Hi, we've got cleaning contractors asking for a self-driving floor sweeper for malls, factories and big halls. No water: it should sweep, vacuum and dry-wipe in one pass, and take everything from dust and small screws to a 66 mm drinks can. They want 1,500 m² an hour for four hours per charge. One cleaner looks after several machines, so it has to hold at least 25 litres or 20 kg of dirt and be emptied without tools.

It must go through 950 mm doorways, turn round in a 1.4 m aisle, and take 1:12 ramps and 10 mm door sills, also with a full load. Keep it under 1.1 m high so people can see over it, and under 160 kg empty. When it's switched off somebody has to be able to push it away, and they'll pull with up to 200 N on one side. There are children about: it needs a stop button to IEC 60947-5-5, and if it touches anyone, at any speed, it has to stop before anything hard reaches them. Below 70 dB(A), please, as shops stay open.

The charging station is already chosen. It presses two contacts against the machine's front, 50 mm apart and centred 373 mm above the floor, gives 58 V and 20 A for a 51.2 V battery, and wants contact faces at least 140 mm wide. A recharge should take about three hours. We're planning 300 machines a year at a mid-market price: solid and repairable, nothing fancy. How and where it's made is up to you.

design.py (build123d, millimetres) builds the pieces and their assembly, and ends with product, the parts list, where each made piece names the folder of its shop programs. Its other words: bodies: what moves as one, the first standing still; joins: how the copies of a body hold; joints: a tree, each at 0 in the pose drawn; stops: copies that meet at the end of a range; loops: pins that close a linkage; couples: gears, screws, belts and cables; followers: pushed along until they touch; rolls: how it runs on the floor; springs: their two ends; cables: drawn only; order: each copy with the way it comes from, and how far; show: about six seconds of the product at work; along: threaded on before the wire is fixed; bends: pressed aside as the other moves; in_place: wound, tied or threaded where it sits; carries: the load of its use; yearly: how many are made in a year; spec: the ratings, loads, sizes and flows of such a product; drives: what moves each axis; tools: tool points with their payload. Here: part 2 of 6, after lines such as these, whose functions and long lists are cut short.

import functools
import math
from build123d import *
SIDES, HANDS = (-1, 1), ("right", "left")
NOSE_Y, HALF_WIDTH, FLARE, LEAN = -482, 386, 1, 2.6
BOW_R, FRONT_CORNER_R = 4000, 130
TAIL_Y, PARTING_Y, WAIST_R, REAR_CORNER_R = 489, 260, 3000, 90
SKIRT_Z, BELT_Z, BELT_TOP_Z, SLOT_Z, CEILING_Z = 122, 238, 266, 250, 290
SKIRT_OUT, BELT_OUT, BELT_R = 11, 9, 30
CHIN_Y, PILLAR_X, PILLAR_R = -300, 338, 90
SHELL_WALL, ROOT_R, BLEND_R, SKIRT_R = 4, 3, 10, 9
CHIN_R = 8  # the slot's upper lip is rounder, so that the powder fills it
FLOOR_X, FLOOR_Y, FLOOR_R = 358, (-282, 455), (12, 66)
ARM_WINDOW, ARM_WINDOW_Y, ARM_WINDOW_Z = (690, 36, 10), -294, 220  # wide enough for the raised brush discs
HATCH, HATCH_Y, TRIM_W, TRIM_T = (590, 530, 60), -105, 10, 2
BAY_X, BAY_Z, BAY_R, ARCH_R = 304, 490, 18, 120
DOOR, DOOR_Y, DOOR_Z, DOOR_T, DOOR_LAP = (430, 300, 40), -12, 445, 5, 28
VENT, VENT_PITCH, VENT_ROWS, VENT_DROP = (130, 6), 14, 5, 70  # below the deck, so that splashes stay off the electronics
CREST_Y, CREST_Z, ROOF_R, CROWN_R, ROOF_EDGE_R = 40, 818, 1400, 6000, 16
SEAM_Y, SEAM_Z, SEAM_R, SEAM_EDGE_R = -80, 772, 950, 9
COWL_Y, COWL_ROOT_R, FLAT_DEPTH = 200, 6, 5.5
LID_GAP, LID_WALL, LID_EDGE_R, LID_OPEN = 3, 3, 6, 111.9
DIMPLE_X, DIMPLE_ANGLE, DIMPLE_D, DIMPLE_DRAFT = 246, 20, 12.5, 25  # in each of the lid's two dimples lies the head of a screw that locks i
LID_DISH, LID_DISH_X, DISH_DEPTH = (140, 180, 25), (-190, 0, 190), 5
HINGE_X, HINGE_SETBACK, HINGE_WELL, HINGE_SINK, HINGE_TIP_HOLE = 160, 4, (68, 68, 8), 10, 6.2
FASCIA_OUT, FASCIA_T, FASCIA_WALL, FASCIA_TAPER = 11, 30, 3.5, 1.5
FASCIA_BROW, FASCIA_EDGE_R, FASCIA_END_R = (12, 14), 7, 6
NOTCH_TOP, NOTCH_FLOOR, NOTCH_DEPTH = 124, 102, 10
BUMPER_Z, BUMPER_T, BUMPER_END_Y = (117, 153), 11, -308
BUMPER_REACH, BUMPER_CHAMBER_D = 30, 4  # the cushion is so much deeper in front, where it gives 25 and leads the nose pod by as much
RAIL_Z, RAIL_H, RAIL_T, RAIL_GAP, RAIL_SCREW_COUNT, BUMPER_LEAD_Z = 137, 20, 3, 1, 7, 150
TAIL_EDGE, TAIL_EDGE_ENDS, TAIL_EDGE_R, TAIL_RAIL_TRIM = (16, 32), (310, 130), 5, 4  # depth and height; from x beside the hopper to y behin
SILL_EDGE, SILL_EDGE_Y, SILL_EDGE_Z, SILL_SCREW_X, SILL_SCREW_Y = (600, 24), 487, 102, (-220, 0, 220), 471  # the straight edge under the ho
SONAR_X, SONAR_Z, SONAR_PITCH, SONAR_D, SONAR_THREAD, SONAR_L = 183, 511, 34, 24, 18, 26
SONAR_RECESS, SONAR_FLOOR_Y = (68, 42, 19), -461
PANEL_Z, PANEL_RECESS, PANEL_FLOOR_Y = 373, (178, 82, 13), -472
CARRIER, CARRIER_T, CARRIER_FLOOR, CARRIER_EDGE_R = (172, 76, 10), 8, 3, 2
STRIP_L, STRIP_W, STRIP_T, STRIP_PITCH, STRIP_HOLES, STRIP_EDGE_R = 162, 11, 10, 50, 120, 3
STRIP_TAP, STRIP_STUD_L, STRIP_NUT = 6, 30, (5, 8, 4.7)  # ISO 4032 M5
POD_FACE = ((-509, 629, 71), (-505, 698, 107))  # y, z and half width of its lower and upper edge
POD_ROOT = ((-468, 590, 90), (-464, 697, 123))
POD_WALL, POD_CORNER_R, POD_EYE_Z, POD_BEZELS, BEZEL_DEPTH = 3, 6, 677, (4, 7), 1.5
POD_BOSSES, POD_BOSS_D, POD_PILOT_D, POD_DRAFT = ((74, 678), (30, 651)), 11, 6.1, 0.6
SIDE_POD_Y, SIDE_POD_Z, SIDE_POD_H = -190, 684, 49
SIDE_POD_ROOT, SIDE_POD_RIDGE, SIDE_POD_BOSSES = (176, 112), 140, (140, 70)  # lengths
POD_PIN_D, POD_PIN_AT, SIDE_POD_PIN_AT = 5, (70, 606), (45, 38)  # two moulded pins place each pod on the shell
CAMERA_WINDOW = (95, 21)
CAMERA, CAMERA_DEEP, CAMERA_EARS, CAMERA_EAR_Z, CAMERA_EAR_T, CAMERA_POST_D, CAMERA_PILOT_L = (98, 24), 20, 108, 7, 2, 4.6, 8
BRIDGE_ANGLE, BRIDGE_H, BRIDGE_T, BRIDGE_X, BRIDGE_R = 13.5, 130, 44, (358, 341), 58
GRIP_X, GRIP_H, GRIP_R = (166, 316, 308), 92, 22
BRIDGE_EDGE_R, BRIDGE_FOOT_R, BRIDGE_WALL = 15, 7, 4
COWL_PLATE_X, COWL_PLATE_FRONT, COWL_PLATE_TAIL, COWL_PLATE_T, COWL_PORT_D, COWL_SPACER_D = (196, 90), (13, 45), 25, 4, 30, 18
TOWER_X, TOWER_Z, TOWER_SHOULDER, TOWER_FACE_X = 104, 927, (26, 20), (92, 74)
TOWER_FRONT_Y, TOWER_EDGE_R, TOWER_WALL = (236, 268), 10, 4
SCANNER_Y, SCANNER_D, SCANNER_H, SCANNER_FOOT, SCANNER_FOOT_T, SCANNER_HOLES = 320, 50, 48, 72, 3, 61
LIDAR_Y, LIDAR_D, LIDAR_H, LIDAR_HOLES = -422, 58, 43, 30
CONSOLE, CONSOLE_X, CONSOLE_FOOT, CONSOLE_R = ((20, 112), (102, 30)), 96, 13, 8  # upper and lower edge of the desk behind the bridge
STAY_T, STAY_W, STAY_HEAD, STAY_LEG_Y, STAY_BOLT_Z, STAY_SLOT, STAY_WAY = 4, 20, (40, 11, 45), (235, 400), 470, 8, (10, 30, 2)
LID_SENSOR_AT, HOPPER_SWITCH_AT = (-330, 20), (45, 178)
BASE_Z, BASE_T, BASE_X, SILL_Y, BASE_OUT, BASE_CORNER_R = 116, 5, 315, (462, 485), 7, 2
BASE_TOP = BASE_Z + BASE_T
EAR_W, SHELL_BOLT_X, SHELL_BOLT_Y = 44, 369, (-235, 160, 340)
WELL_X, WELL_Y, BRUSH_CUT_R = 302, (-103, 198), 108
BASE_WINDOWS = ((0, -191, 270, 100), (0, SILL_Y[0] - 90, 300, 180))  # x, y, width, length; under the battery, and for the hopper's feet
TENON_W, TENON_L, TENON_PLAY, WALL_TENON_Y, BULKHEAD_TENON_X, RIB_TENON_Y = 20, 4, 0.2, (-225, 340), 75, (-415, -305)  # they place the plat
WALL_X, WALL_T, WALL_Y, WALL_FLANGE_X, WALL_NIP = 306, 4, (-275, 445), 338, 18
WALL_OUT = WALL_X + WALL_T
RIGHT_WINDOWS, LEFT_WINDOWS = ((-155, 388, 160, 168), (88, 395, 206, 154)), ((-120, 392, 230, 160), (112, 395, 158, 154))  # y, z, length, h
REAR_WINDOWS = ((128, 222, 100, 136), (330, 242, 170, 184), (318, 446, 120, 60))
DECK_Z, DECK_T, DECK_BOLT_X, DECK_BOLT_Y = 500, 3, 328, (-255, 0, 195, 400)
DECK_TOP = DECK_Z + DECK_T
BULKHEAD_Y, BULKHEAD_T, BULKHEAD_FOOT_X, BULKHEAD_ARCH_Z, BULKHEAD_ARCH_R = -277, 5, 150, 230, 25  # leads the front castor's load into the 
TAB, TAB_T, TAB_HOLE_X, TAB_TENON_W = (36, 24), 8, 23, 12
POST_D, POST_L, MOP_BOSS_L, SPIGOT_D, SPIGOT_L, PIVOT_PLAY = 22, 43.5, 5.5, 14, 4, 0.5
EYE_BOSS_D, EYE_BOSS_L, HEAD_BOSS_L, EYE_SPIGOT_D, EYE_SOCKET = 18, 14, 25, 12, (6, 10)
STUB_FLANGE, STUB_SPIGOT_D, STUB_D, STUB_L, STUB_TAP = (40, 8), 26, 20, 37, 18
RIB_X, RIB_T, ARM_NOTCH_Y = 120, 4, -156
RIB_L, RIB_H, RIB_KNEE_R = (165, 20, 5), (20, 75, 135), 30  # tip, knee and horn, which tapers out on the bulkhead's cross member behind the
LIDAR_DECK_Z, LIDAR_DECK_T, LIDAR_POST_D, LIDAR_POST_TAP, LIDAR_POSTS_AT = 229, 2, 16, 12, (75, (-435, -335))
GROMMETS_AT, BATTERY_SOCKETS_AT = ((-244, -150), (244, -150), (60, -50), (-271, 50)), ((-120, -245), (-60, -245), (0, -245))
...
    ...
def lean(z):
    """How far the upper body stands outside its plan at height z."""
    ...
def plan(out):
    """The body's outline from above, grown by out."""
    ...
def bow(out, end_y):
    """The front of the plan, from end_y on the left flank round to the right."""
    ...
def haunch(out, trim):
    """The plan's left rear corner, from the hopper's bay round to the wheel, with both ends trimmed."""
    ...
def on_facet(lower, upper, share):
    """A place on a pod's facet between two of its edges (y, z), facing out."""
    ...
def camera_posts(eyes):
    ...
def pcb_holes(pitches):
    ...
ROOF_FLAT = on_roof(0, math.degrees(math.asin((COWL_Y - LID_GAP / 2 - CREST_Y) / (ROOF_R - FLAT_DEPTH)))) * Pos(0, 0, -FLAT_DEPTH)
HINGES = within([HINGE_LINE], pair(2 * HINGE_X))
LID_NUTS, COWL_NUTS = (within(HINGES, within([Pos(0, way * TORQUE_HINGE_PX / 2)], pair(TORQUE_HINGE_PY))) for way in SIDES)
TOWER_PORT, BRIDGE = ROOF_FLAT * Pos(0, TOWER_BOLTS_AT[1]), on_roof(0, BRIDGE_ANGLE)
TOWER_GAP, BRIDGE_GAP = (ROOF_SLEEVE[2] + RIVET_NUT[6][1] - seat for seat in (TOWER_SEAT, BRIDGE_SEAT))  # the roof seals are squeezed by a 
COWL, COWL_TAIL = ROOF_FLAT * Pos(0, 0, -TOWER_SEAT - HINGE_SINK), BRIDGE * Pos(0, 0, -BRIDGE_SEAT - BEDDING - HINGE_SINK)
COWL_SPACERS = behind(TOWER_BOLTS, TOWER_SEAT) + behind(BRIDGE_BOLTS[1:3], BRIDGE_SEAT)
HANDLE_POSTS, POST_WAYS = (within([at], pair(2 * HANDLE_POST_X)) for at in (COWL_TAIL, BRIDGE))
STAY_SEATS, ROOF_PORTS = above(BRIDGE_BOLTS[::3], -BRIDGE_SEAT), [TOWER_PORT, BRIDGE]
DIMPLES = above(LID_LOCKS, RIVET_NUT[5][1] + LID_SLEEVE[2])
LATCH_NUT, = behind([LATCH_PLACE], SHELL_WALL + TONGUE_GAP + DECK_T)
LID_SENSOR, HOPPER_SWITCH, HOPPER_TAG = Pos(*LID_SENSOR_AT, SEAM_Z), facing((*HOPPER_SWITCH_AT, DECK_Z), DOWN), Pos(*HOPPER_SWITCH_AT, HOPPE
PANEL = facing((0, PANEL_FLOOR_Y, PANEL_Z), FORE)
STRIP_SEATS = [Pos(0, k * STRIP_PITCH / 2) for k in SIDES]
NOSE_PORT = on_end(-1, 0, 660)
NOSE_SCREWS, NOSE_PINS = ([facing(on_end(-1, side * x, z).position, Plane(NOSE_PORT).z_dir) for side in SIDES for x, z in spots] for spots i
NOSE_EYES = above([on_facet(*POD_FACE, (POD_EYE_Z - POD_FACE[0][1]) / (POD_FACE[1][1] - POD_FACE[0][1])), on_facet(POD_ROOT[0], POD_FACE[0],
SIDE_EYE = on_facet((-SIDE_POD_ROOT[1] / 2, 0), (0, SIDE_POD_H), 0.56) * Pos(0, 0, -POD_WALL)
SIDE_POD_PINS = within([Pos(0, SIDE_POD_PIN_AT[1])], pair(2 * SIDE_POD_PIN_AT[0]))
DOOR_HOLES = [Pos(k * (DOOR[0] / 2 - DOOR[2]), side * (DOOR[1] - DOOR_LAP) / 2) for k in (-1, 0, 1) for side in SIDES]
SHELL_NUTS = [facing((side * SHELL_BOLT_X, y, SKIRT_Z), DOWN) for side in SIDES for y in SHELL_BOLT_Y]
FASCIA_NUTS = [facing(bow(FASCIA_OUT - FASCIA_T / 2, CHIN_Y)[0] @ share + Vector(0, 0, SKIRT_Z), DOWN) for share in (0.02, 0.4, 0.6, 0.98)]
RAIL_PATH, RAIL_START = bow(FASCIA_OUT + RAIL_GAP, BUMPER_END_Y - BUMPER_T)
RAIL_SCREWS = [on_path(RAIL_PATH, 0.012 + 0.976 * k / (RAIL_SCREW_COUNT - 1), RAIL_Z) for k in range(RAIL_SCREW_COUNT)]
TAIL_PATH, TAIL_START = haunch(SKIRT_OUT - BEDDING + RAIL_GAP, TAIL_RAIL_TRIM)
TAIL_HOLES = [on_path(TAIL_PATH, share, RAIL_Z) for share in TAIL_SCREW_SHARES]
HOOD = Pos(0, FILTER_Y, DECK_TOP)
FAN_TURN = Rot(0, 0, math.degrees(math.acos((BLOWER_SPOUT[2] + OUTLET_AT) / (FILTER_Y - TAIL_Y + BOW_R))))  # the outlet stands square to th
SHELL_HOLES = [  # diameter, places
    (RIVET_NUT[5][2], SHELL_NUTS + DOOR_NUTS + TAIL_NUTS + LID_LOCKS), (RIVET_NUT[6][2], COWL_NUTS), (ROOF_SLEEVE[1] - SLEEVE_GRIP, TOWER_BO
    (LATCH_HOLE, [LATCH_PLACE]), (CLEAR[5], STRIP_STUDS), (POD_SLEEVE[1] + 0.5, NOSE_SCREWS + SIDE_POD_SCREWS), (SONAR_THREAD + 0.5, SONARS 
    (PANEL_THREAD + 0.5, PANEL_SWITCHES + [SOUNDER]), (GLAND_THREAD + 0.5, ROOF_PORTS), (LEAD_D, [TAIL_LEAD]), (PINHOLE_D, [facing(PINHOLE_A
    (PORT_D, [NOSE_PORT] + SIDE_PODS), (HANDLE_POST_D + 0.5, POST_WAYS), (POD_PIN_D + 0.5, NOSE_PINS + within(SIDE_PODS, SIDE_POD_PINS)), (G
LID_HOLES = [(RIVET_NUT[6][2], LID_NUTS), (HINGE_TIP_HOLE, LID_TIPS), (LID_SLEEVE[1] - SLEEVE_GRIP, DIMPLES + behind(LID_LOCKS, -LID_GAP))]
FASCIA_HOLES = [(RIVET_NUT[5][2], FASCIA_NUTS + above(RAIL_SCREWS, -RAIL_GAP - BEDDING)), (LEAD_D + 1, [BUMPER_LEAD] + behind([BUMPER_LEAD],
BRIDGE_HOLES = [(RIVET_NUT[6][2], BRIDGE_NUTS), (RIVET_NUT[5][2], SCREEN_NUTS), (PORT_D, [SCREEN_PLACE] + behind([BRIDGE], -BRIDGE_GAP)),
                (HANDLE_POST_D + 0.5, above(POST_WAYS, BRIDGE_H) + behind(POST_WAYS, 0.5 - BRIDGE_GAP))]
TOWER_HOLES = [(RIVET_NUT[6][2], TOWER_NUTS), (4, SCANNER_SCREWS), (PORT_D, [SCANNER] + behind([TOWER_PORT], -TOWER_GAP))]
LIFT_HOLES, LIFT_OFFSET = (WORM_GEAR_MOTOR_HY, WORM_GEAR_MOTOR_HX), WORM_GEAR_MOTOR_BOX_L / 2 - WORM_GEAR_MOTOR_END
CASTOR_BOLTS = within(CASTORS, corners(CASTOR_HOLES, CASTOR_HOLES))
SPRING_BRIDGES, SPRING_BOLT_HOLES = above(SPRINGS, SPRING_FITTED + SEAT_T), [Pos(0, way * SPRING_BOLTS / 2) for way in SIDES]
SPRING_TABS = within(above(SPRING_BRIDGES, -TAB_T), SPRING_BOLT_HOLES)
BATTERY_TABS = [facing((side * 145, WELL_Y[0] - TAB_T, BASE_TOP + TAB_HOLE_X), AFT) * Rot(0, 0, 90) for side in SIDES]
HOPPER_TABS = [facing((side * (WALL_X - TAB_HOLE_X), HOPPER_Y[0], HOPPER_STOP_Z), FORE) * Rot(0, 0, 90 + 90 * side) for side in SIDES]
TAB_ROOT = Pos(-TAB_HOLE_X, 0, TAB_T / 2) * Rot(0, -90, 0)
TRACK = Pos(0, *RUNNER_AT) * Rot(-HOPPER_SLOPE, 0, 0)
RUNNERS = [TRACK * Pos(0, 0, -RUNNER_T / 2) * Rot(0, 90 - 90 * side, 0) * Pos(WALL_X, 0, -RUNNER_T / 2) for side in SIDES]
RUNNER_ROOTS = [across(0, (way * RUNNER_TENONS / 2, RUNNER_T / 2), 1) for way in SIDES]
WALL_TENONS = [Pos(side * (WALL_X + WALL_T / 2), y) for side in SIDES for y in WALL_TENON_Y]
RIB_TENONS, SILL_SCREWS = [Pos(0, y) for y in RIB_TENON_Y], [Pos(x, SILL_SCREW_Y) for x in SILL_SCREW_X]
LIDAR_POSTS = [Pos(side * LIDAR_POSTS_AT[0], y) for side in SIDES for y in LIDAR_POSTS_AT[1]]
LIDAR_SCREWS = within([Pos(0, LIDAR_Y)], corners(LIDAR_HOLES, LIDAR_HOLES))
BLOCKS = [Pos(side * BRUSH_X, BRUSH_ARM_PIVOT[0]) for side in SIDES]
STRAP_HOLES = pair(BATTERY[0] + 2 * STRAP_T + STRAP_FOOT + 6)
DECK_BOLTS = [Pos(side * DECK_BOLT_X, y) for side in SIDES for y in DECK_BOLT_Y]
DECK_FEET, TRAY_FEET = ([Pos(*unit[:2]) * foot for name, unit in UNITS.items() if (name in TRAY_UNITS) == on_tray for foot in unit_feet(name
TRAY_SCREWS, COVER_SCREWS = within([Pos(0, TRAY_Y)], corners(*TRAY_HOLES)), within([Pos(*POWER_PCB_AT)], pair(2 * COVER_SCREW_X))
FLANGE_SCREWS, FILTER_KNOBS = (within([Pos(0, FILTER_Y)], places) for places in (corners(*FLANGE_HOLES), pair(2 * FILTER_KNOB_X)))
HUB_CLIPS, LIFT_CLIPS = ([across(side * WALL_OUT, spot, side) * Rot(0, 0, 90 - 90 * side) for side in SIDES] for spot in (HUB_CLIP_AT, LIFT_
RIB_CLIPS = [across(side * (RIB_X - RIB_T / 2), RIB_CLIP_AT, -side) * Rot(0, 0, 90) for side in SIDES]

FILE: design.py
ARM_CLIPS = [across(side * (SWING_X + SWING_T), ARM_CLIP_AT, side) * Rot(0, 0, 90) for side in SIDES]
ARM_CLIP_SCREWS = within(ARM_CLIPS, [Pos(HUB_LEAD_D / 2 + CLIP_REACH, 0)])
WALL_CLIP_SCREWS = within(HUB_CLIPS, [Pos(HUB_LEAD_D / 2 + CLIP_REACH, 0)]) + within(LIFT_CLIPS, [Pos(LEAD_D / 2 + CLIP_REACH, 0)])
RIB_CLIP_SCREWS = within(RIB_CLIPS, [Pos(LEAD_D / 2 + CLIP_REACH, 0)])
PCB_POSTS = within([Pos(*MOTION_PCB_AT)], pcb_holes(MOTION_PCB_HOLES)) + within([Pos(*POWER_PCB_AT)], pcb_holes(POWER_PCB_HOLES))
FILTER_WINDOW = (FILTER[0] - 2 * FILTER_FRAME, FILTER[1] - 2 * FILTER_FRAME, 12)
HOOD_LEDGE = FILTER[2] + SHAKER_FRAME_T + 2 * SEAL_GAP - DECK_T  # filter and shaker float between two foam seals
SHAKER = HOOD * Pos(SHAKER_X, 0, HOOD_LEDGE - SEAL_GAP) * Rot(0, 0, 90)
GLAND = HOOD * Pos(HOOD_GLAND_X, 0, HOOD_H + HOOD_WALL + BEDDING)
HOOD_HOLES = [(CLEAR[6], above(corners(*FLANGE_HOLES), HOOD_WALL)), (CLINCH_NUT[6][0] + 3, above(pair(2 * FILTER_KNOB_X), HOOD_WALL)), (BLOWER_INLET, [Pos(0, 0, HOOD_H + HOOD_WALL)]),
              (CLEAR[5], above(within([FAN_TURN], circle_of(BLOWER_HOLES)), HOOD_H + HOOD_WALL)), (GLAND_THREAD + 0.5, [Pos(HOOD_GLAND_X, 0, HOOD_H + HOOD_WALL)])]
HEAD_MOUTH = Pos(0, *HEAD_PIVOT) * Rot(MOUTH_ANGLE, 0, 0) * facing((0, MOUTH_R, 0), AFT)
MOUTH = HEAD_MOUTH * Pos(0, MOUTH_RISE, TUNNEL_T + MOUTH_GAP) * Rot(0, 180, 0)
HOPPER_GRIP = facing((0, HOPPER_Y[1] - GRIP_RECESS_DEPTH, GRIP_RECESS_Z), AFT)
CARRY_SEATS = [Pos(side * CARRY_AT[0], CARRY_AT[1], HOPPER_SHOULDER_Z) * Rot(0, 0, 90) for side in SIDES]
CARRY_NUTS = within(CARRY_SEATS, pair(CARRY[0]))
HOPPER_FLOOR = Pos(0, HOPPER_Y[1], HOPPER_Z[0]) * Rot(-HOPPER_SLOPE, 0, 0)
HOPPER_FOOT_Y = (HOPPER_FLOOR.inverse() * Pos(0, SILL_Y[0], BASE_TOP)).position.Y - HOPPER_FOOT[0] / 2 - HOPPER_TRAVEL
HOPPER_FEET = behind(within([HOPPER_FLOOR * Pos(0, HOPPER_FOOT_Y)], pair(2 * HOPPER_FOOT_X)), 0)
HOPPER_HOLES = [(CLEAR[5], within([HOPPER_GRIP], pair(PULL[0]))), (RIVET_NUT[6][2], CARRY_NUTS + HOPPER_FEET), (SONAR_THREAD + 0.5, [HOPPER_TAG])]

# Places on roller head and mop, which stand raised
HEAD, MOP = swung(HEAD_PIVOT, HEAD_LIFT), swung(MOP_PIVOT, MOP_LIFT)
HEAD_POSTS = [across(side * WALL_X, HEAD_PIVOT, -side) for side in SIDES]
ROLLER = HEAD * Pos(0, *ROLLER_AT)
ROLLER_HALVES = [ROLLER, ROLLER * Rot(180, 0, 0)]
ROLLER_SCREWS = [Pos(x, 0) for x in ROLLER_SCREW_X]
SHAFT = ROLLER * Rot(0, 90, 0)
SHAFT_HOLES = [Pos(-SHAFT_D / 2, 0, x) * Rot(0, -90, 0) for x in ROLLER_SCREW_X]
SHAFT_KEYWAY = Pos(KEYWAY_DEPTH - JOURNAL_D / 2, 0, KEY_X) * Rot(0, -90, 0)
PULLEY_SCREW = Pos(0, 0, -BELT_W / 2 - 6.5) * Rot(0, 90, 0)
HOUSINGS = [HEAD * across(side * CHEEK_OUT, ROLLER_AT, side) for side in SIDES]
BELT_LINE = across(0, ROLLER_AT, 1) * Rot(0, 0, 90 + BELT_ANGLE)  # x runs from roller to motor, z is the robot's x
ROLLER_MOTOR = HEAD * BELT_LINE * Pos(BELT_CENTRES, 0, CHEEK_X)
PULLEYS = [HEAD * BELT_LINE * Pos(BELT_CENTRES, 0, BELT_X), ROLLER * Pos(BELT_X, 0, 0) * Rot(0, -90, 0)]
GUARD, GUARD_HOLES = HEAD * BELT_LINE * Pos(0, 0, CHEEK_OUT), [Pos(x, 0) for x in GUARD_SCREWS_AT]
FRONT_FLAP, REAR_SKIRT = (facing((0, ROLLER_AT[0] + way * (TUNNEL_R + TUNNEL_T), z), (0, way, 0)) for way, z in zip(SIDES, (FLAP_SCREW_Z, SKIRT_SCREW_Z)))
LONG_SKIRTS = within([HEAD], [FRONT_FLAP, REAR_SKIRT])
LONG_CLAMPS = [at * Pos(0, 0, rubber) for at, rubber in zip(LONG_SKIRTS, (FLAP_T, SKIRT_T))]
CHUTE_LINE = [*(spot_of(HEAD_MOUTH * Pos(0, -way * MOUTH_LAND)) for way in SIDES), *((ROLLER_AT[0] + TUNNEL_R, z) for z in (KNEE_Z, SIDE_Z))]  # its inner face, from the top
SERVICE, CHUTE_TENON = (on_facet(*CHUTE_LINE[1:3], 1 - share) for share in (SERVICE_SHARE, 0.88))
SERVICE_KNOBS = within([SERVICE], pair(2 * SERVICE_KNOB_X))
TUNNEL_ROOF = Pos(0, *ROLLER_AT) * Rot(TUNNEL_RISE, 0, 0) * Pos(0, 0, TUNNEL_R)  # y runs up its inner face
TUNNEL_TENONS = [FRONT_FLAP * Pos(0, TENON_W / 2, -TUNNEL_T), TUNNEL_ROOF * Pos(0, 2 * TUNNEL_R)]
GAUGE_AT = (GAUGE_Y, GAUGE_D / 2)
GAUGES = [HEAD * across(side * SIDE_OUT, GAUGE_AT, side) for side in SIDES]
SIDE_SKIRTS = [HEAD * across(side * SIDE_OUT, (ROLLER_AT[0], SIDE_SCREW_Z), side) for side in SIDES]
HEAD_RAM_PIN, MOP_RAM_PIN = HEAD * across(-CHEEK_X, HEAD_EYE, -1), MOP * across(MOP_ARM_X + MOP_ARM_T, MOP_EYE, 1)
RAM_TOPS = [(at.position.Y, at.position.Z + RAM_SHUT) for at in (HEAD_RAM_PIN, MOP_RAM_PIN)]
RAM_BOSSES = [across(-WALL_X, RAM_TOPS[0], 1), across(WALL_OUT, RAM_TOPS[1], 1)]
RAMS = [Pos((at * Pos(0, 0, boss + RAM_EYE / 2)).position) * Rot(180, 0, 90 * way) for at, boss, way in zip(RAM_BOSSES, (HEAD_BOSS_L + RAM_FLOAT, EYE_BOSS_L), (1, -1))]


# Body. Each rotomoulded piece is its skin less the same skin inset by the wall.

def roof(inset):
    """All that lies under the roof: crowned across, arched from nose to tail."""
    hub = Axis((0, CREST_Y, CREST_Z - ROOF_R), (1, 0, 0))
    with BuildSketch(front_plane(CREST_Y)) as crown:
        with Locations((0, CREST_Z - CROWN_R)):
            Circle(CROWN_R - inset)
        Rectangle(3 * HALF_WIDTH, 2 * CREST_Z, align=(Align.CENTER, Align.MIN), mode=Mode.INTERSECT)
    with BuildPart() as body:
        revolve(crown.sketch.rotate(hub, -60), hub, 120)
    return body.part


def lid_bay(grow):
    """The step in the roof that the lid fills, grown by grow."""
    top = CREST_Z + 50
    with BuildPart() as bay:
        with BuildSketch(Plane.YZ) as profile:
            with BuildLine():
                arch = CenterArc((SEAM_Y, SEAM_Z - SEAM_R), SEAM_R - grow, 90, 30)
                Polyline(arch @ 0, (COWL_Y + grow, SEAM_Z - grow), (COWL_Y + grow, top), ((arch @ 1).X, top), arch @ 1)
            make_face()
            if grow >= 0:
                fillet(profile.vertices().group_by(Axis.X)[-1].sort_by(Axis.Y)[0], COWL_ROOT_R + grow)
        extrude(amount=2 * HALF_WIDTH, both=True)
    return bay.part


def recess(size, grow):
    """A dish with 45 degree flanks that opens toward +z; size is its floor's width, height and corner radius."""
    with BuildPart() as dish:
        for rise in (0, 25):
            with BuildSketch(Plane.XY.offset(rise - grow)):
                RectangleRounded(*grown(size, grow * tan(22.5) + rise))
        loft(ruled=True)
        fillet(dish.edges().group_by(Axis.Z)[0], ROOT_R + grow)
    return dish.part


def chin(grow):
    """The room for fascia and lidar under the shell's overhang, which runs out round two pillars; grown by grow."""
    with BuildPart() as room:
        with BuildSketch():
            with Locations((0, CHIN_Y + PILLAR_R / 2)):
                Rectangle(3 * HALF_WIDTH, -NOSE_Y, align=(Align.CENTER, Align.MAX))
            with Locations((0, CHIN_Y + grow)):
                RectangleRounded(2 * (PILLAR_X + PILLAR_R - grow), 4 * PILLAR_R, PILLAR_R - grow, align=(Align.CENTER, Align.MIN), mode=Mode.SUBTRACT)
        extrude(amount=CEILING_Z + grow)
        fillet(room.edges().group_by(Axis.Z)[-1].filter_by_position(Axis.Y, CHIN_Y - 1, CHIN_Y + PILLAR_R / 3), ROOT_R + grow)
    return room.part


def notch(grow):
    """The trough across the fascia's top, in front of the lidar, grown by grow."""
    spread, floor = (NOTCH_TOP - NOTCH_FLOOR) / 2 / NOTCH_DEPTH, SLOT_Z - NOTCH_DEPTH
    with BuildPart() as trough:
        with BuildSketch(Plane.XZ) as section:
            Polygon(*[(side * (NOTCH_FLOOR / 2 + spread * rise), floor + rise) for side, rise in ((-1, 0), (1, 0), (1, 30), (-1, 30))], align=None)
            fillet(section.vertices().group_by(Axis.Y)[0], ROOT_R)
            if grow:
                offset(amount=grow)
        extrude(amount=-2 * NOSE_Y)
    return trough.part


@functools.cache
def hull(inset):
    """Shell and lid as one smooth solid."""
    top, core, path = CREST_Z + 10, -60, plan(0).outer_wire()
    outward = Vector(UP).cross(path % 0)
    outward *= math.copysign(1, outward.dot(path @ 0))
    with BuildPart() as body:
        with BuildSketch(Plane(path @ 0, outward, outward.cross(Vector(UP)))) as flank:
            Polygon((core, SKIRT_Z + inset), (SKIRT_OUT - inset, SKIRT_Z + inset), (BELT_OUT - inset, BELT_Z),
                    (lean(BELT_TOP_Z) - inset, BELT_TOP_Z), (lean(top) - inset, top), (core, top), align=None)
            fillet(flank.vertices().filter_by_position(Axis.Y, BELT_Z - 1, BELT_TOP_Z + 1), BELT_R)
            fillet(flank.vertices().sort_by(Axis.X)[-1], SKIRT_R - inset)
        sweep(path=path)
        extrude(Pos(0, 0, SKIRT_Z + inset) * plan(core + 10), top - SKIRT_Z - inset, UP)
        add(roof(inset), mode=Mode.INTERSECT)
        fillet(body.faces().sort_by(Axis.Z)[-1].edges(), ROOF_EDGE_R - inset)
        split(bisect_by=Plane(ROOF_FLAT).offset(-inset), keep=Keep.BOTTOM)  # seat of the tower
        for well in HINGES:
            scoop(body, well * recess(HINGE_WELL, inset), BLEND_R + SHELL_WALL - inset)
    return body.part


@functools.cache
def shell_skin(inset):
    with BuildPart() as skin:
        add(hull(inset))
        scoop(skin, lid_bay(inset), SEAM_EDGE_R - inset)
        scoop(skin, chin(inset), CHIN_R - inset)
        for side in SIDES:
            scoop(skin, facing((side * SONAR_X, SONAR_FLOOR_Y, SONAR_Z), FORE) * recess(SONAR_RECESS, inset), BLEND_R - inset)
        scoop(skin, PANEL * recess(PANEL_RECESS, inset), BLEND_R - inset)
    return skin.part


@functools.cache
def lid_skin(inset):
    with BuildPart() as skin:
        add(hull(inset))
        add(bay := lid_bay(-LID_GAP - inset), mode=Mode.INTERSECT)
        heel = skin.faces().sort_by(Axis.Y)[-1].edges().sort_by(Axis.Z)[0]
        fillet(new_edges(hull(inset), bay, combined=skin.part) + [heel], LID_EDGE_R - inset)
        for x in LID_DISH_X:
            scoop(skin, facing((x, (SEAM_Y + COWL_Y) / 2 - 30, SEAM_Z + LID_GAP + DISH_DEPTH), DOWN) * recess(LID_DISH, inset), BLEND_R - inset)
        floor = DIMPLE_D / 2 + inset * tan(45 - DIMPLE_DRAFT / 2)
        with Locations(*above(DIMPLES, -inset)):
            Cone(floor, floor + DIMPLE_D * tan(DIMPLE_DRAFT), DIMPLE_D, align=STANDING, mode=Mode.SUBTRACT)
    return skin.part


@functools.cache
def fascia_skin(inset):
    path, start = bow(FASCIA_OUT, CHIN_Y - inset)
    with BuildPart() as skin:
        with BuildSketch(start) as section:
            Polygon((-FASCIA_T, SKIRT_Z), (0, SKIRT_Z), (-FASCIA_TAPER, SLOT_Z - FASCIA_BROW[1]), (-FASCIA_BROW[0], SLOT_Z), (FASCIA_TAPER - FASCIA_T, SLOT_Z), align=None)
            fillet(section.vertices(), FASCIA_EDGE_R)
            if inset:
                offset(amount=-inset)
        sweep(path=path)
        fillet(skin.faces().group_by(Axis.Y)[-1].edges(), FASCIA_END_R - inset)
        add(notch(inset), mode=Mode.SUBTRACT)
    return skin.part


def console(inset):
    """The desk that turns the touchscreen up toward the operator."""
    (near, top), (far, tip) = CONSOLE
    with BuildPart() as desk:
        with BuildSketch(Plane.YZ) as profile:
            Polygon((0, CONSOLE_FOOT), (far, CONSOLE_FOOT), (far, tip), (near - CONSOLE_R, top + CONSOLE_R), (0, top + CONSOLE_R), align=None)
            if inset:
                offset(amount=-inset)
        extrude(profile.sketch, CONSOLE_X - inset, both=True)
        fillet(desk.edges() - desk.faces().sort_by(Axis.Y)[0].edges(), CONSOLE_R - inset)
    return desk.part

@functools.cache
def bridge_skin(inset):
    root = -30
    with BuildPart() as skin:
        with BuildSketch(BRIDGE * Rot(90, 0, 0)) as outline:
            Polygon((-BRIDGE_X[0], root), (BRIDGE_X[0], root), (BRIDGE_X[1], BRIDGE_H), (-BRIDGE_X[1], BRIDGE_H), align=None)
            fillet(outline.vertices().group_by(Axis.Y)[-1], BRIDGE_R)
            for side in SIDES:
                opening = (GRIP_X[0], root), (GRIP_X[1], root), (GRIP_X[2], GRIP_H), (GRIP_X[0], GRIP_H)
                Polygon(*[(side * x, height) for x, height in opening][::side], align=None, mode=Mode.SUBTRACT)
            fillet(outline.vertices().filter_by_position(Axis.Y, GRIP_H - 1, GRIP_H + 1), GRIP_R)
            if inset:
                offset(amount=-inset)
        extrude(amount=BRIDGE_T / 2 - inset, both=True)
        fillet([e for e in skin.faces().sort_by(SortBy.AREA)[-2:].edges() if Plane(BRIDGE).to_local_coords(e.center()).Z > 0], BRIDGE_EDGE_R - inset)
        scoop(skin, roof(-BRIDGE_GAP - inset), BRIDGE_FOOT_R - inset)
        arch, desk = skin.part, BRIDGE * console(inset)
        add(desk)
        fillet(new_edges(arch, desk, combined=skin.part), ROOT_R + inset)
    return skin.part


def mirrored(point, way):
    """A facet and its twin on the other side."""
    return [Plane((side * Vector(point).X, *tuple(point)[1:]), z_dir=(side * Vector(way).X, *tuple(way)[1:])) for side in SIDES]


def faceted(facets, centre, radius, inset):
    """The solid behind all these facets, with rounded edges."""
    with BuildPart() as gem:
        with Locations(centre):
            Box(HALF_WIDTH, HALF_WIDTH, HALF_WIDTH)
        for facet in facets:
            split(bisect_by=facet.offset(-radius), keep=Keep.BOTTOM)
        offset(amount=radius - inset)
    return gem.part


@functools.cache
def tower_skin(inset):
    foot_z = ROOF_FLAT.position.Z
    foot, brow = Vector(TOWER_FACE_X[0], TOWER_FRONT_Y[0], foot_z), Vector(TOWER_FACE_X[1], TOWER_FRONT_Y[1], TOWER_Z)
    back, seat = Plane(BRIDGE * facing((0, -BRIDGE_T / 2 - 1, 0), AFT)), Plane(behind([ROOF_FLAT], -TOWER_GAP)[0])
    facets = [Plane.XY.offset(TOWER_Z), Plane(foot, z_dir=Vector(1, 0, 0).cross(brow - foot)), back, seat]
    for point, way in (((TOWER_X, 0, 0), (1, 0, 0)), ((TOWER_X - TOWER_SHOULDER[0], 0, TOWER_Z), (TOWER_SHOULDER[1], 0, TOWER_SHOULDER[0])),
                       (foot, Vector(1, 2, 0).cross(brow - foot))):
        facets += mirrored(point, way)
    return faceted(facets, (0, SCANNER_Y, foot_z), TOWER_EDGE_R, inset)


def rebate(side, x, height, grow):
    """A channel along the hopper's flank that reaches in to x, grown by grow."""
    with BuildPart() as channel:
        pad(grown((HOPPER_X, height, ROOT_R), grow), -HOPPER_X, HOPPER_X, [facing((side * (x + HOPPER_X / 2), 0, height / 2), AFT)])
    return channel.part


def floor_rib(x, grow):
    """A channel under the hopper's floor from front to back, grown by grow."""
    width, depth = FLOOR_RIB
    with BuildPart() as channel:
        pad(grown((width, 2 * depth, ROOT_R), grow), -BAY_DEPTH, HOPPER_R, [HOPPER_FLOOR * facing((x, 0, 0), AFT)])
    return channel.part


@functools.cache
def hopper_skin(inset):
    """The mouth lies high in a facet that overhangs the head; the ribbed floor and two grooves follow the slope of the runners."""
    (front, back), (low, top), (mouth_y, mouth_z) = HOPPER_Y, HOPPER_Z, spot_of(MOUTH)
    facet = [(y, mouth_z + (mouth_y - y) / tan(MOUTH_ANGLE)) for y in (HOPPER_BROW_Y, front)]
    with BuildPart() as skin:
        with BuildSketch(Plane.YZ):
            Polygon((front, low + (back - front) * tan(HOPPER_SLOPE)), (back, low), (back, top), (HOPPER_BROW_Y, top), *facet, align=None)
            if inset:
                offset(amount=-inset, kind=Kind.INTERSECTION)
        extrude(amount=HOPPER_X - inset, both=True)
        fillet(skin.edges().filter_by(Axis.X).sort_by_distance((0, *facet[1]))[0], HOPPER_R + inset)
        fillet([e for e in skin.edges() if abs(e.center().X) > 1 or math.dist(spot_of(Pos(e.center())), facet[1]) > HOPPER_R], HOPPER_R - inset)
        scoop(skin, HOPPER_GRIP * recess(GRIP_RECESS, inset), BLEND_R - inset)
        for side in SIDES:
            scoop(skin, facing((side * HOPPER_DISH_X, back - DISH_DEPTH, GRIP_RECESS_Z), AFT) * recess(HOPPER_DISH, inset), BLEND_R - inset)
            scoop(skin, Pos(0, FILTER_Y, HOPPER_SHOULDER_Z) * rebate(side, HOPPER_NECK_X, top, inset), BLEND_R - inset)
            scoop(skin, TRACK * Pos(0, 0, -GROOVE_H) * rebate(side, GROOVE_X, GROOVE_H, inset), GROOVE_R - inset)
        for x in FLOOR_RIB_X:
            scoop(skin, floor_rib(x, inset), GROOVE_R - inset)
    return skin.part


def moulding(skin, wall, holes):
    """Adds a hollow moulding with its drilled holes to the part being built."""
    add(skin(0))
    add(skin(wall), mode=Mode.SUBTRACT)
    for diameter, places in holes:
        bore(diameter, -wall - 2, 2, places)


def floor_opening():
    with BuildSketch() as opening:
        with Locations((0, sum(FLOOR_Y) / 2)):
            Rectangle(2 * FLOOR_X, FLOOR_Y[1] - FLOOR_Y[0])
        for end in (0, -1):
            fillet(opening.vertices().group_by(Axis.Y)[end], FLOOR_R[end])
    return opening.sketch


def make_main_shell():
    with BuildPart() as shell:
        moulding(shell_skin, SHELL_WALL, SHELL_HOLES)
        extrude(floor_opening(), SKIRT_Z + 2 * SHELL_WALL, mode=Mode.SUBTRACT)
        pocket(ARM_WINDOW, 0, ARM_WINDOW_Z, [Pos(0, ARM_WINDOW_Y)])
        pocket(HATCH, SIDE_POD_Z, CREST_Z, [Pos(0, HATCH_Y)])
        pocket((2 * BAY_X, 2 * BAY_Z, BAY_R), 0, TAIL_Y, [facing((0, FLOOR_Y[1] - 2, 0), AFT)])
        pocket(grown(DOOR, -DOOR_LAP), FLOOR_X, HUB_X, [across(0, (DOOR_Y, DOOR_Z), side) for side in SIDES])
        bore(2 * ARCH_R, -HUB_X, HUB_X, [across(0, (0, WHEEL_D / 2), 1)])
    return shell.part


def make_lid():
    with BuildPart() as lid:
        moulding(lid_skin, LID_WALL, LID_HOLES)
    return lid.part


def make_fascia():
    with BuildPart() as fascia:
        moulding(fascia_skin, FASCIA_WALL, FASCIA_HOLES)
    return fascia.part


def make_handle_bridge():
    with BuildPart() as bridge:
        moulding(bridge_skin, BRIDGE_WALL, BRIDGE_HOLES)
    return bridge.part


def make_tower():
    with BuildPart() as tower:
        moulding(tower_skin, TOWER_WALL, TOWER_HOLES)
    return tower.part


def make_hopper():
    with BuildPart() as hopper:
        moulding(hopper_skin, HOPPER_WALL, HOPPER_HOLES)
        pocket(HOPPER_MOUTH, -2 * HOPPER_WALL, 1, [MOUTH])
        pocket(HOPPER_WINDOW, -2 * HOPPER_WALL, 1, [Pos(0, HOPPER_WINDOW_Y, HOPPER_Z[1])])
    return hopper.part


def pod(outside, inside, screws, pins, eyes):
    """A moulded pod: screw bosses, pins, camera posts and windows all run along the mould's pull."""
    pull = Plane(screws[0]).z_dir
    with BuildPart() as room:
        add(inside)
        with Locations(*above(screws, -5)):
            Cone(POD_BOSS_D / 2, POD_BOSS_D / 2 + 70 * tan(POD_DRAFT), 70, align=STANDING, mode=Mode.SUBTRACT)
            Cone(POD_PILOT_D / 2, POD_PILOT_D / 2 - 70 * tan(POD_DRAFT), 70, align=STANDING)
        with Locations(*above(pins, -5)):
            Cone(POD_PIN_D / 2 + END_PLAY, POD_PIN_D / 2 + END_PLAY + 70 * tan(POD_DRAFT), 70, align=STANDING, mode=Mode.SUBTRACT)
        add(inside, mode=Mode.INTERSECT)
        for ear in camera_posts(eyes):
            skew = CAMERA_EAR_Z * pull.dot(Plane(ear).y_dir) / pull.dot(Plane(ear).z_dir)
            for rise in (0, 20):
                width = CAMERA_POST_D + 3 * rise * tan(POD_DRAFT)
                with BuildSketch(Pos(pull * rise) * ear * Pos(0, skew / 2)):
                    SlotCenterToCenter(abs(skew), width, rotation=90)
            loft(mode=Mode.SUBTRACT)
    with BuildPart() as shell:
        add(outside)
        add(room.part, mode=Mode.SUBTRACT)
        for eye in eyes:
            for rise, flare in ((-1, 1), (3 * POD_WALL, 0)):
                with BuildSketch(Pos(pull * rise) * eye):
                    SlotOverall(CAMERA_WINDOW[0] + flare, CAMERA_WINDOW[1] + flare)
            loft(mode=Mode.SUBTRACT)
        with Locations(*above(pins, -SHELL_WALL)):
            Cone(POD_PIN_D / 2 - 0.4, POD_PIN_D / 2, SHELL_WALL + 0.5, align=STANDING)
    return shell.part


def nose_seat():
    """What lies behind the shell's bowed front, round the nose pod."""
    radius = BOW_R + lean(NOSE_PORT.position.Z)
    with BuildPart() as seat:
        with BuildSketch(NOSE_PORT * Rot(90, 0, 0)):
            with Locations((0, -radius)):
                Circle(radius)
            Rectangle(2 * HALF_WIDTH, 2 * HALF_WIDTH, mode=Mode.INTERSECT)
        extrude(amount=HALF_WIDTH, both=True)
    return seat.part


def nose_form(inset):
    (chin_edge, brow), (root, crown) = ([Vector(half, y, z) for y, z, half in edges] for edges in (POD_FACE, POD_ROOT))
    width = Vector(1, 0, 0)
    facets = [Plane(a, z_dir=width.cross(b - a)) for a, b in ((root, chin_edge), (chin_edge, brow), (brow, crown))]
    facets += mirrored(root, (root - chin_edge).cross(brow - root)) + mirrored(root, (crown - root).cross(brow - root))
    with BuildPart() as form:
        add(faceted(facets, NOSE_PORT.position, POD_CORNER_R, inset))
        if not inset:
            add(nose_seat(), mode=Mode.SUBTRACT)
            for eye, bezel in zip(NOSE_EYES, POD_BEZELS):
                for share in (-0.2, 1.2):
                    with BuildSketch(eye * Pos(0, 0, POD_WALL + (share - 1) * BEZEL_DEPTH)):
                        SlotOverall(CAMERA_WINDOW[0] + 2 * share * bezel, CAMERA_WINDOW[1] + 2 * share * bezel)
                loft(mode=Mode.SUBTRACT)
    return form.part


def nose_moulding():
    return pod(nose_form(0), nose_form(POD_WALL), NOSE_SCREWS, NOSE_PINS, NOSE_EYES)


def make_nose_pod():
    with BuildPart() as nose:
        add(nose_moulding())
        bore(PAN_HEAD[2.2][2], -CAMERA_PILOT_L, 0, camera_posts(NOSE_EYES))
    return nose.part


def wedge_form(inset):
    (length, height), ridge = SIDE_POD_ROOT, SIDE_POD_RIDGE
    facets = mirrored((length / 2, 0, 0), (SIDE_POD_H, 0, (length - ridge) / 2)) + [Plane((0, side * height / 2, 0), z_dir=(0, side * SIDE_POD_H, height / 2)) for side in SIDES]
    with BuildPart() as form:
        add(faceted(facets, (0, 0, 0), POD_CORNER_R, inset))
        split(bisect_by=Plane.XY.offset(-inset))
    return form.part


def side_moulding():
    return pod(wedge_form(0), wedge_form(POD_WALL), corners(*SIDE_POD_BOSSES), SIDE_POD_PINS, [SIDE_EYE])


def make_side_pod():
    with BuildPart() as wedge:
        add(side_moulding())
        bore(PAN_HEAD[2.2][2], -CAMERA_PILOT_L, 0, camera_posts([SIDE_EYE]))
    return wedge.part


def make_side_door():
    with BuildPart() as door:
        with BuildSketch():
            RectangleRounded(*DOOR)
            with Locations((0, -VENT_DROP)), GridLocations(VENT[0] + VENT_PITCH, VENT_PITCH, 2, VENT_ROWS):
                SlotOverall(*VENT, mode=Mode.SUBTRACT)
        extrude(amount=DOOR_T)
        bore(CLEAR[6], 0, DOOR_T, DOOR_HOLES)
    return door.part


def make_contact_carrier():
    with BuildPart() as carrier:
        pad(CARRIER, 0, CARRIER_T)
        fillet(carrier.edges().group_by(Axis.Z)[-1], CARRIER_EDGE_R)
        with BuildSketch(*above(STRIP_SEATS, CARRIER_FLOOR)):
            SlotOverall(STRIP_L + 2 * END_PLAY, STRIP_W + 2 * END_PLAY)
        extrude(amount=CARRIER_T, mode=Mode.SUBTRACT)
        bore(CLEAR[5], 0, CARRIER_T, within(STRIP_SEATS, pair(STRIP_HOLES)))
    return carrier.part


def make_charging_strip():
    with BuildPart() as strip:
        with BuildSketch():
            SlotOverall(STRIP_L, STRIP_W)
        extrude(amount=STRIP_T)
        fillet(strip.edges().group_by(Axis.Z)[-1], STRIP_EDGE_R)
        bore(5, 0, STRIP_TAP, pair(STRIP_HOLES))
        bore(4.2, 0, STRIP_TAP + 1.5, pair(STRIP_HOLES))
    return strip.part


def bent_rail(path, start, holes):
    with BuildPart() as rail:
        with BuildSketch(start), Locations((RAIL_T / 2, RAIL_Z)):
            Rectangle(RAIL_T, RAIL_H)
        sweep(path=path)
        bore(CLEAR[5], -1, RAIL_T + 1, holes)
    return rail.part


def make_bumper_rail():
    return bent_rail(RAIL_PATH, RAIL_START, RAIL_SCREWS)


def make_tail_rail():
    return bent_rail(TAIL_PATH, TAIL_START, TAIL_HOLES)


def make_sill_rail():
    """An angle under the base's tail, which stiffens the hopper's stop and carries a safety edge."""
    length, height = SILL_EDGE
    with BuildPart() as rail:
        extrude(folded(Plane.YZ, [(SILL_EDGE_Y, SILL_EDGE_Z - height / 2), (SILL_EDGE_Y, BASE_Z), (SILL_Y[0] + 1, BASE_Z)], RAIL_T, RAIL_T), length / 2, both=True)
        bore(CLEAR[5], BASE_Z - RAIL_T, BASE_Z, SILL_SCREWS)
    return rail.part


def edge_section(height):
    """A safety edge's foam profile, with its switching chamber behind the face."""
    with BuildSketch() as section:
        Rectangle(TAIL_EDGE[0], height, align=(Align.MIN, Align.CENTER))
        fillet(section.vertices().group_by(Axis.X)[-1], TAIL_EDGE_R)
        with Locations((TAIL_EDGE[0] - BUMPER_CHAMBER_D, 0)):
            Circle(BUMPER_CHAMBER_D / 2, mode=Mode.SUBTRACT)
    return section.sketch


def make_tail_edge():
    """Stands out further than the shell's corner and the mop, so that it touches first in a turn."""
    path, start = haunch(SKIRT_OUT, 0)
    with BuildPart() as edge:
        with BuildSketch(start), Locations((0, RAIL_Z)):
            add(edge_section(TAIL_EDGE[1]))
            Rectangle(2 * (RAIL_GAP + RAIL_T), RAIL_H + 2 * END_PLAY, mode=Mode.SUBTRACT)
            Rectangle(2 * (RAIL_GAP + RAIL_T + 3), RAIL_H / 2, mode=Mode.SUBTRACT)
        sweep(path=path)
    return edge.part


def make_sill_edge():
    with BuildPart() as edge:
        extrude(Plane.YZ * edge_section(SILL_EDGE[1]), SILL_EDGE[0] / 2, both=True)
    return edge.part


def make_bumper():
    """A skinned foam cushion, deep in front and slim on the flanks, with a switching chamber behind its face."""
    (path, start), (seat, seat_start), (low, high) = bow(FASCIA_OUT, BUMPER_END_Y + BUMPER_REACH), bow(FASCIA_OUT, CHIN_Y), BUMPER_Z
    with BuildPart() as cushion:
        with BuildSketch(start) as section:
            Polygon((-BUMPER_REACH - 1, low), (0, low), (BUMPER_T, low + 2), (BUMPER_T, high - 8), (4, high), (-BUMPER_REACH - 1, high), align=None)
            fillet(section.vertices().group_by(Axis.X)[-1], 5)
            with Locations((BUMPER_T - BUMPER_CHAMBER_D, low + 7)):
                Circle(BUMPER_CHAMBER_D / 2, mode=Mode.SUBTRACT)
        sweep(path=path)
    with BuildPart() as bumper:
        add(Pos(0, -BUMPER_REACH) * cushion.part)
        extrude(plan(FASCIA_OUT), SLOT_Z, UP, mode=Mode.SUBTRACT)
        with BuildSketch(seat_start), Locations((0, RAIL_Z)):
            Rectangle(2 * (RAIL_GAP + RAIL_T + BEDDING), RAIL_H + 2 * END_PLAY)
            Rectangle(2 * (RAIL_GAP + RAIL_T + 3), RAIL_H / 2)
        sweep(path=seat, mode=Mode.SUBTRACT)
    return bumper.part


def make_lid_seal():
    """A channel that grips the hatch's edge, with its foam lip drawn pressed flat by the lid."""
    with BuildPart() as edge:
        add(lid_bay(SHELL_WALL))
        add(lid_bay(0), mode=Mode.SUBTRACT)
        pocket(HATCH, SIDE_POD_Z, CREST_Z, [Pos(0, HATCH_Y)])
    with BuildPart() as seal:
        pad(grown(HATCH, TRIM_W), SIDE_POD_Z, CREST_Z, [Pos(0, HATCH_Y)])
        pocket(grown(HATCH, -TRIM_T), SIDE_POD_Z, CREST_Z, [Pos(0, HATCH_Y)])
        add(lid_bay(SHELL_WALL + TRIM_T), mode=Mode.INTERSECT)
        add([lid_bay(-LID_GAP), edge.part], mode=Mode.SUBTRACT)
    return seal.part


def make_mouth_seal():
    """A channel on the mouth's edge, with a flared lip that the head's chute slides on."""
    with BuildPart() as seal:
        for grow, mode in ((LIP_T, Mode.ADD), (0, Mode.SUBTRACT)):
            for rise, flare in ((TRIM_T, 0), (LIP_L, LIP_FLARE)):
                with BuildSketch(Plane.XY.offset(rise)):
                    RectangleRounded(*grown(HOPPER_MOUTH, flare + grow))
            loft(ruled=True, mode=mode)
        pad(grown(HOPPER_MOUTH, TRIM_W), 0, TRIM_T, [Pos(), Pos(0, 0, -HOPPER_WALL - TRIM_T)])
        pad(HOPPER_MOUTH, -HOPPER_WALL, 0)
        pocket(grown(HOPPER_MOUTH, -TRIM_T), -HOPPER_WALL - TRIM_T, TRIM_T)
    return seal.part


# Frame

def make_base_plate():
    with BuildPart() as base:
        with BuildSketch() as outline:
            add(plan(BASE_OUT))
            with Locations((0, SILL_Y[1])):
                Rectangle(3 * HALF_WIDTH, TAIL_Y, align=(Align.CENTER, Align.MIN), mode=Mode.SUBTRACT)
            with Locations((0, sum(WELL_Y) / 2)):
                RectangleRounded(2 * WELL_X, WELL_Y[1] - WELL_Y[0], 10, mode=Mode.SUBTRACT)
            for x, y, width, length in BASE_WINDOWS:
                with Locations((x, y)):
                    RectangleRounded(width, length, 25, mode=Mode.SUBTRACT)
            for side in SIDES:
                for front, rear in zip(SHELL_BOLT_Y, (*SHELL_BOLT_Y[1:], 2 * TAIL_Y)):  # leaves three ears for the shell
                    with Locations((side * (BASE_X + HALF_WIDTH / 2), (front + rear) / 2)):
                        RectangleRounded(HALF_WIDTH, rear - front - EAR_W, 6, mode=Mode.SUBTRACT)
                with Locations((side * BRUSH_X, BRUSH_Y)):
                    Circle(BRUSH_CUT_R, mode=Mode.SUBTRACT)
                with Locations((side * (BRUSH_X + BRUSH_CUT_R), BRUSH_Y + 12)):
                    Rectangle(4 * BRUSH_CUT_R + 20, BRUSH_X, align=(Align.CENTER, Align.MAX), mode=Mode.SUBTRACT)
                with Locations((side * BRUSH_X, ARM_NOTCH_Y)):  # the brush arm sinks in here as its bristles wear
                    RectangleRounded(BRUSH_ARM_W + 6, ARM_NOTCH_Y - BRUSH_Y, 6, align=(Align.CENTER, Align.MAX), mode=Mode.SUBTRACT)
            rim = outline.face().outer_wire()
            runs = rim.order_edges()
            kinks = [after @ 0 for before, after in zip(runs, [*runs[1:], runs[0]]) if (before % 1).get_angle(after % 0) > 30]
            fillet([rim.vertices().sort_by_distance(kink)[0] for kink in kinks], BASE_CORNER_R)
        extrude(outline.sketch, BASE_T, UP)
        mortise((WALL_T, TENON_W), 0, BASE_T, WALL_TENONS)
        mortise((RIB_T, TENON_W), 0, BASE_T, within(pair(2 * RIB_X), RIB_TENONS))
        mortise((TENON_W, BULKHEAD_T), 0, BASE_T, within([Pos(0, BULKHEAD_Y + BULKHEAD_T / 2)], pair(2 * BULKHEAD_TENON_X)))
        mortise((TAB_T, TAB_TENON_W), 0, BASE_T, [Pos(0, 0, -BASE_Z) * at * TAB_ROOT for at in BATTERY_TABS])
        mortise(BLOCK, 0, BASE_T, BLOCKS)
        bore(CLEAR[8], 0, BASE_T, CASTOR_BOLTS)
        bore(CLEAR[5], 0, BASE_T, LIDAR_POSTS + [Pos(at.position.X, at.position.Y) for at in SHELL_NUTS + FASCIA_NUTS])
        bore(5, 0, BASE_T, within([Pos(0, BATTERY_Y)], STRAP_HOLES) + SILL_SCREWS)
    return base.part


def side_wall(side):
    """The left wall, or the right one, which is drawn on the left and then mirrored."""
    def spot(at):
        return [across(WALL_X, at, 1)]

    lift = [spot(CRANK_AT)[0] * Pos(0, LIFT_OFFSET)]
    with BuildPart() as wall:
        extrude(folded(front_plane(WALL_Y[1]), [(WALL_FLANGE_X, DECK_Z), (WALL_X, DECK_Z), (WALL_X, BASE_TOP)], WALL_T, WALL_T), WALL_Y[1] - WALL_Y[0], FORE)
        chamfer(wall.edges().filter_by(Axis.Z).group_by(Axis.X)[-1].sort_by(Axis.Y)[-1], WALL_NIP)
        chamfer(wall.edges().filter_by(Axis.X).group_by(Axis.Z)[0].sort_by(Axis.Y)[0], WALL_NIP)  # clears the raised brush disc
        pad((WALL_T, TENON_W, 0), BASE_TOP - TENON_L, BASE_TOP, WALL_TENONS[2:])
        mortise((TAB_T, TAB_TENON_W), 0, WALL_T, within(SPRING_TABS[2:] + HOPPER_TABS[1:], [TAB_ROOT]))
        mortise((TENON_W, RUNNER_T), 0, WALL_T, within(RUNNERS[1:], RUNNER_ROOTS))
        for y, z, length, height in (LEFT_WINDOWS if side > 0 else RIGHT_WINDOWS) + REAR_WINDOWS:
            pocket((length, height, 25), 0, WALL_T, spot((y, z)))
        pocket((*LIFT_WINDOW, 4), 0, WALL_T, lift)
        bore(4, 0, WALL_T, within(lift, corners(*LIFT_PLATE_HOLES)) + above(WALL_CLIP_SCREWS[1::2], -WALL_T))
        bore(SPIGOT_D + END_PLAY, 0, WALL_T, spot(HEAD_PIVOT) + spot(SWING_STOP) + spot(MOP_PIVOT))
        bore(STUB_SPIGOT_D + END_PLAY, 0, WALL_T, spot(SWING_PIVOT))
        bore(EYE_SPIGOT_D + END_PLAY, 0, WALL_T, spot(RAM_TOPS[side > 0]))
        bore(CLINCH_NUT[6][2], 0, WALL_T, [across(WALL_X, (y, STAY_BOLT_Z), 1) for y in STAY_LEG_Y])
        for at in [BRUSH_ARM_PIVOT] + [spot_of(HEAD_RAM_PIN)] * (side < 0):  # ways for the driver
            bore(PORT_D, 0, WALL_T, spot(at))
        pocket((PORT_D, PORT_D, 4), DECK_Z - WALL_T, DECK_Z, within([Pos(WALL_OUT + TAB_HOLE_X, 0)], SPRING_BOLT_HOLES))
        bore(4, DECK_Z - WALL_T, DECK_Z, DECK_BOLTS)
        if side < 0:
            mirror(about=Plane.YZ, mode=Mode.REPLACE)
    return wall.part


def make_left_wall():
    return side_wall(1)


def make_right_wall():
    return side_wall(-1)


def make_bulkhead():
    top = DECK_Z - 2 * WALL_T
    half = (BULKHEAD_FOOT_X, BASE_TOP), (BULKHEAD_FOOT_X + 40, BULKHEAD_ARCH_Z), (WALL_X, BULKHEAD_ARCH_Z), (WALL_X, top)
    with BuildPart() as bulkhead:
        with BuildSketch() as outline:
            Polygon(*half, *[(-x, z) for x, z in half[::-1]], align=None)
            fillet(outline.vertices().group_by(Axis.Y)[1].sort_by(Axis.X)[1:3], BULKHEAD_ARCH_R)
            with Locations((0, (top + BULKHEAD_ARCH_Z) / 2)), GridLocations(190, 0, 3, 1):
                RectangleRounded(160, top - BULKHEAD_ARCH_Z - 64, 25, mode=Mode.SUBTRACT)
            with Locations((0, (BASE_TOP + BULKHEAD_ARCH_Z) / 2 + 10)):
                RectangleRounded(190, 76, 25, mode=Mode.SUBTRACT)
            with Locations(*within([Pos(0, BASE_TOP)], pair(2 * BULKHEAD_TENON_X))):
                Rectangle(TENON_W, 2 * TENON_L)
        extrude(amount=BULKHEAD_T)
    return bulkhead.part

def make_nose_rib():
    with BuildPart() as rib:
        with BuildSketch(Plane.YZ) as outline:
            with Locations((BULKHEAD_Y, BASE_TOP)):
                Polygon((0, 0), (0, RIB_H[2]), (-RIB_L[2], RIB_H[2]), (-RIB_L[1], RIB_H[1]), (-RIB_L[0], RIB_H[0]), (-RIB_L[0], 0), align=None)
            fillet(outline.vertices().group_by(Axis.Y)[-2], RIB_KNEE_R)
        extrude(amount=RIB_T / 2, both=True)
        pad((RIB_T, TENON_W, 0), BASE_TOP - TENON_L, BASE_TOP, RIB_TENONS)
        bore(4, 0, 2 * RIB_X, RIB_CLIP_SCREWS[:1])
    return rib.part


def make_cowl_plate():
    """Lies under the roof, and carries the lid's hinges, the tower and the handle's posts."""
    tail, local = COWL.inverse() * COWL_TAIL, [COWL.inverse()]
    end, slope = (tail * Pos(0, COWL_PLATE_TAIL)).position, Plane(tail).y_dir
    bend, (wide, narrow) = end.Y - end.Z * slope.Y / slope.Z, COWL_PLATE_X
    half = (wide, COWL_PLATE_FRONT[0]), (wide, COWL_PLATE_FRONT[1]), (narrow, bend - 12), (narrow, 2 * bend)
    with BuildPart() as plate:
        extrude(folded(Plane.YZ, [(end.Y, end.Z), (bend, 0), (0, 0)], COWL_PLATE_T, COWL_PLATE_T), wide, both=True)
        with BuildSketch() as outline:
            Polygon(*half, *[(-x, y) for x, y in half[::-1]], align=None)
            fillet(outline.vertices(), 6)
        extrude(amount=wide, both=True, mode=Mode.INTERSECT)
        for diameter, places in ((RIVET_NUT[6][2], COWL_NUTS), (CLEAR[6], COWL_SPACERS), (CLEAR[8], HANDLE_POSTS), (COWL_PORT_D, [TOWER_PORT, BRIDGE])):
            bore(diameter, -2 * HINGE_SINK, 2 * HINGE_SINK, within(local, places))
    return plate.part


def handle_stay(side):
    """Two legs carry the grip's outer foot down through the deck to the wall; their slots take up the shell's height."""
    (width, reach, neck), (front, rear), half, web = STAY_HEAD, STAY_LEG_Y, STAY_W / 2, WALL_X - STAY_T
    seat, knee, foot = BRIDGE.inverse() * STAY_SEATS[1], DECK_TOP + STAY_W, STAY_BOLT_Z - STAY_SLOT / 2 - half
    tip, slope = (seat * Pos(reach, 0)).position, Plane(seat).x_dir
    crown = [spot_of(BRIDGE * Pos(0, way * width / 2, z)) for way, z in ((1, -neck), (1, 0), (-1, 0), (-1, -neck))]
    legs = [[(y - half, knee), (y - half, foot), (y + half, foot), (y + half, knee)] for y in (front, rear)]
    with BuildPart() as stay:
        extrude(folded(BRIDGE * Rot(90, 0, 0), [(tip.X, tip.Z), (web, tip.Z + (web - tip.X) * slope.Z / slope.X), (web, -DECK_Z)], STAY_T, STAY_T), rear - front, both=True)
        with BuildSketch(Plane.YZ) as outline:
            Polygon(*crown, *legs[0], spot_of(BRIDGE * Pos(0, 0, -neck - STAY_W)), *legs[1], align=None)
            fillet(outline.vertices().group_by(Axis.Y)[0], half - 1)
            with Locations((front, STAY_BOLT_Z), (rear, STAY_BOLT_Z)):
                SlotCenterToCenter(STAY_SLOT, CLEAR[6] + 1, rotation=90, mode=Mode.SUBTRACT)
        extrude(amount=HALF_WIDTH, mode=Mode.INTERSECT)
        bore(CLEAR[6], -STAY_T, 0, STAY_SEATS[1:])
        if side < 0:
            mirror(about=Plane.YZ, mode=Mode.REPLACE)
    return stay.part


def make_left_stay():
    return handle_stay(1)


def make_right_stay():
    return handle_stay(-1)


def make_control_tray():
    """Bridges the battery's bay, and lifts aside with its two units."""
    with BuildPart() as tray:
        pad(TRAY, 0, DECK_T, [Pos(0, TRAY_Y)])
        for x, y, length, width, *_ in map(UNITS.get, TRAY_UNITS):
            pocket((length - 20, width - 30, 15), 0, DECK_T, [Pos(x, y)])
        bore(CLEAR[6], 0, DECK_T, TRAY_SCREWS)
        bore(3, 0, DECK_T, TRAY_FEET)
    return tray.part


def make_upper_deck():
    tongue = [(TAIL_Y + lean(DECK_Z + rise) - SHELL_WALL - TONGUE_GAP, rise) for rise in (0, TONGUE_H)]
    with BuildPart() as deck:
        pad((2 * WALL_FLANGE_X, WALL_Y[1] - WALL_Y[0], 0), 0, DECK_T, [Pos(0, sum(WALL_Y) / 2)])
        for end, radius in ((0, 8), (-1, 40)):
            fillet(deck.edges().filter_by(Axis.Z).group_by(Axis.Y)[end], radius)
        extrude(folded(Plane.YZ, [(WALL_Y[1], 0), *tongue], DECK_T, DECK_T), TONGUE_W / 2, both=True)  # carries the hopper's latch
        pocket((2 * BATTERY_BAY[0], 2 * (BATTERY_BAY[1] - WALL_Y[0]), 4), 0, DECK_T, [Pos(0, WALL_Y[0])])
        pocket(grown((*FILTER[:2], FILTER_R), FILTER_PLAY), 0, DECK_T, [Pos(0, FILTER_Y)])  # the filter comes out downward
        pocket(STAY_WAY, 0, DECK_T, [Pos(side * (WALL_X - STAY_T / 2), y) for side in SIDES for y in STAY_LEG_Y])
        bore(CLEAR[4], 0, DECK_T, DECK_BOLTS)
        bore(RUBBER_GROMMET_HOLE, 0, DECK_T, [Pos(*spot) for spot in GROMMETS_AT])
        bore(SONAR_THREAD + 0.5, 0, DECK_T, [Pos(*HOPPER_SWITCH_AT)])
        bore(CLINCH_NUT[6][2], -2 * DECK_T, DECK_T, TRAY_SCREWS + FLANGE_SCREWS + FILTER_KNOBS + [Pos(0, 0, -DECK_Z) * LATCH_NUT])
        bore(3, 0, DECK_T, DECK_FEET + PCB_POSTS + COVER_SCREWS)
    return deck.part


def make_lidar_deck():
    back, height = CHIN_Y - 4, CEILING_Z - 1 - LIDAR_DECK_Z
    with BuildPart() as deck:
        extrude(plan(FASCIA_OUT - FASCIA_T - 1), LIDAR_DECK_T, UP)
        split(bisect_by=front_plane(back - 8))
        extrude(folded(Plane.YZ, [(back - 10, 0), (back, 0), (back, height)], LIDAR_DECK_T, LIDAR_DECK_T), PILLAR_X - 2, both=True)
        bore(CLEAR[5], 0, LIDAR_DECK_T, LIDAR_POSTS)
        bore(CLEAR[3], 0, LIDAR_DECK_T, LIDAR_SCREWS)
        bore(PORT_D, 0, LIDAR_DECK_T, [Pos(0, LIDAR_Y)])
    return deck.part


def tapped_post(diameter, length, thread, depth):
    with BuildPart() as post:
        rod(diameter, 0, length)
        chamfer(rims(post, 0, length), 0.5)
        tapped(thread, depth, [Pos(0, 0, length), Rot(180, 0, 0)])
    return post.part
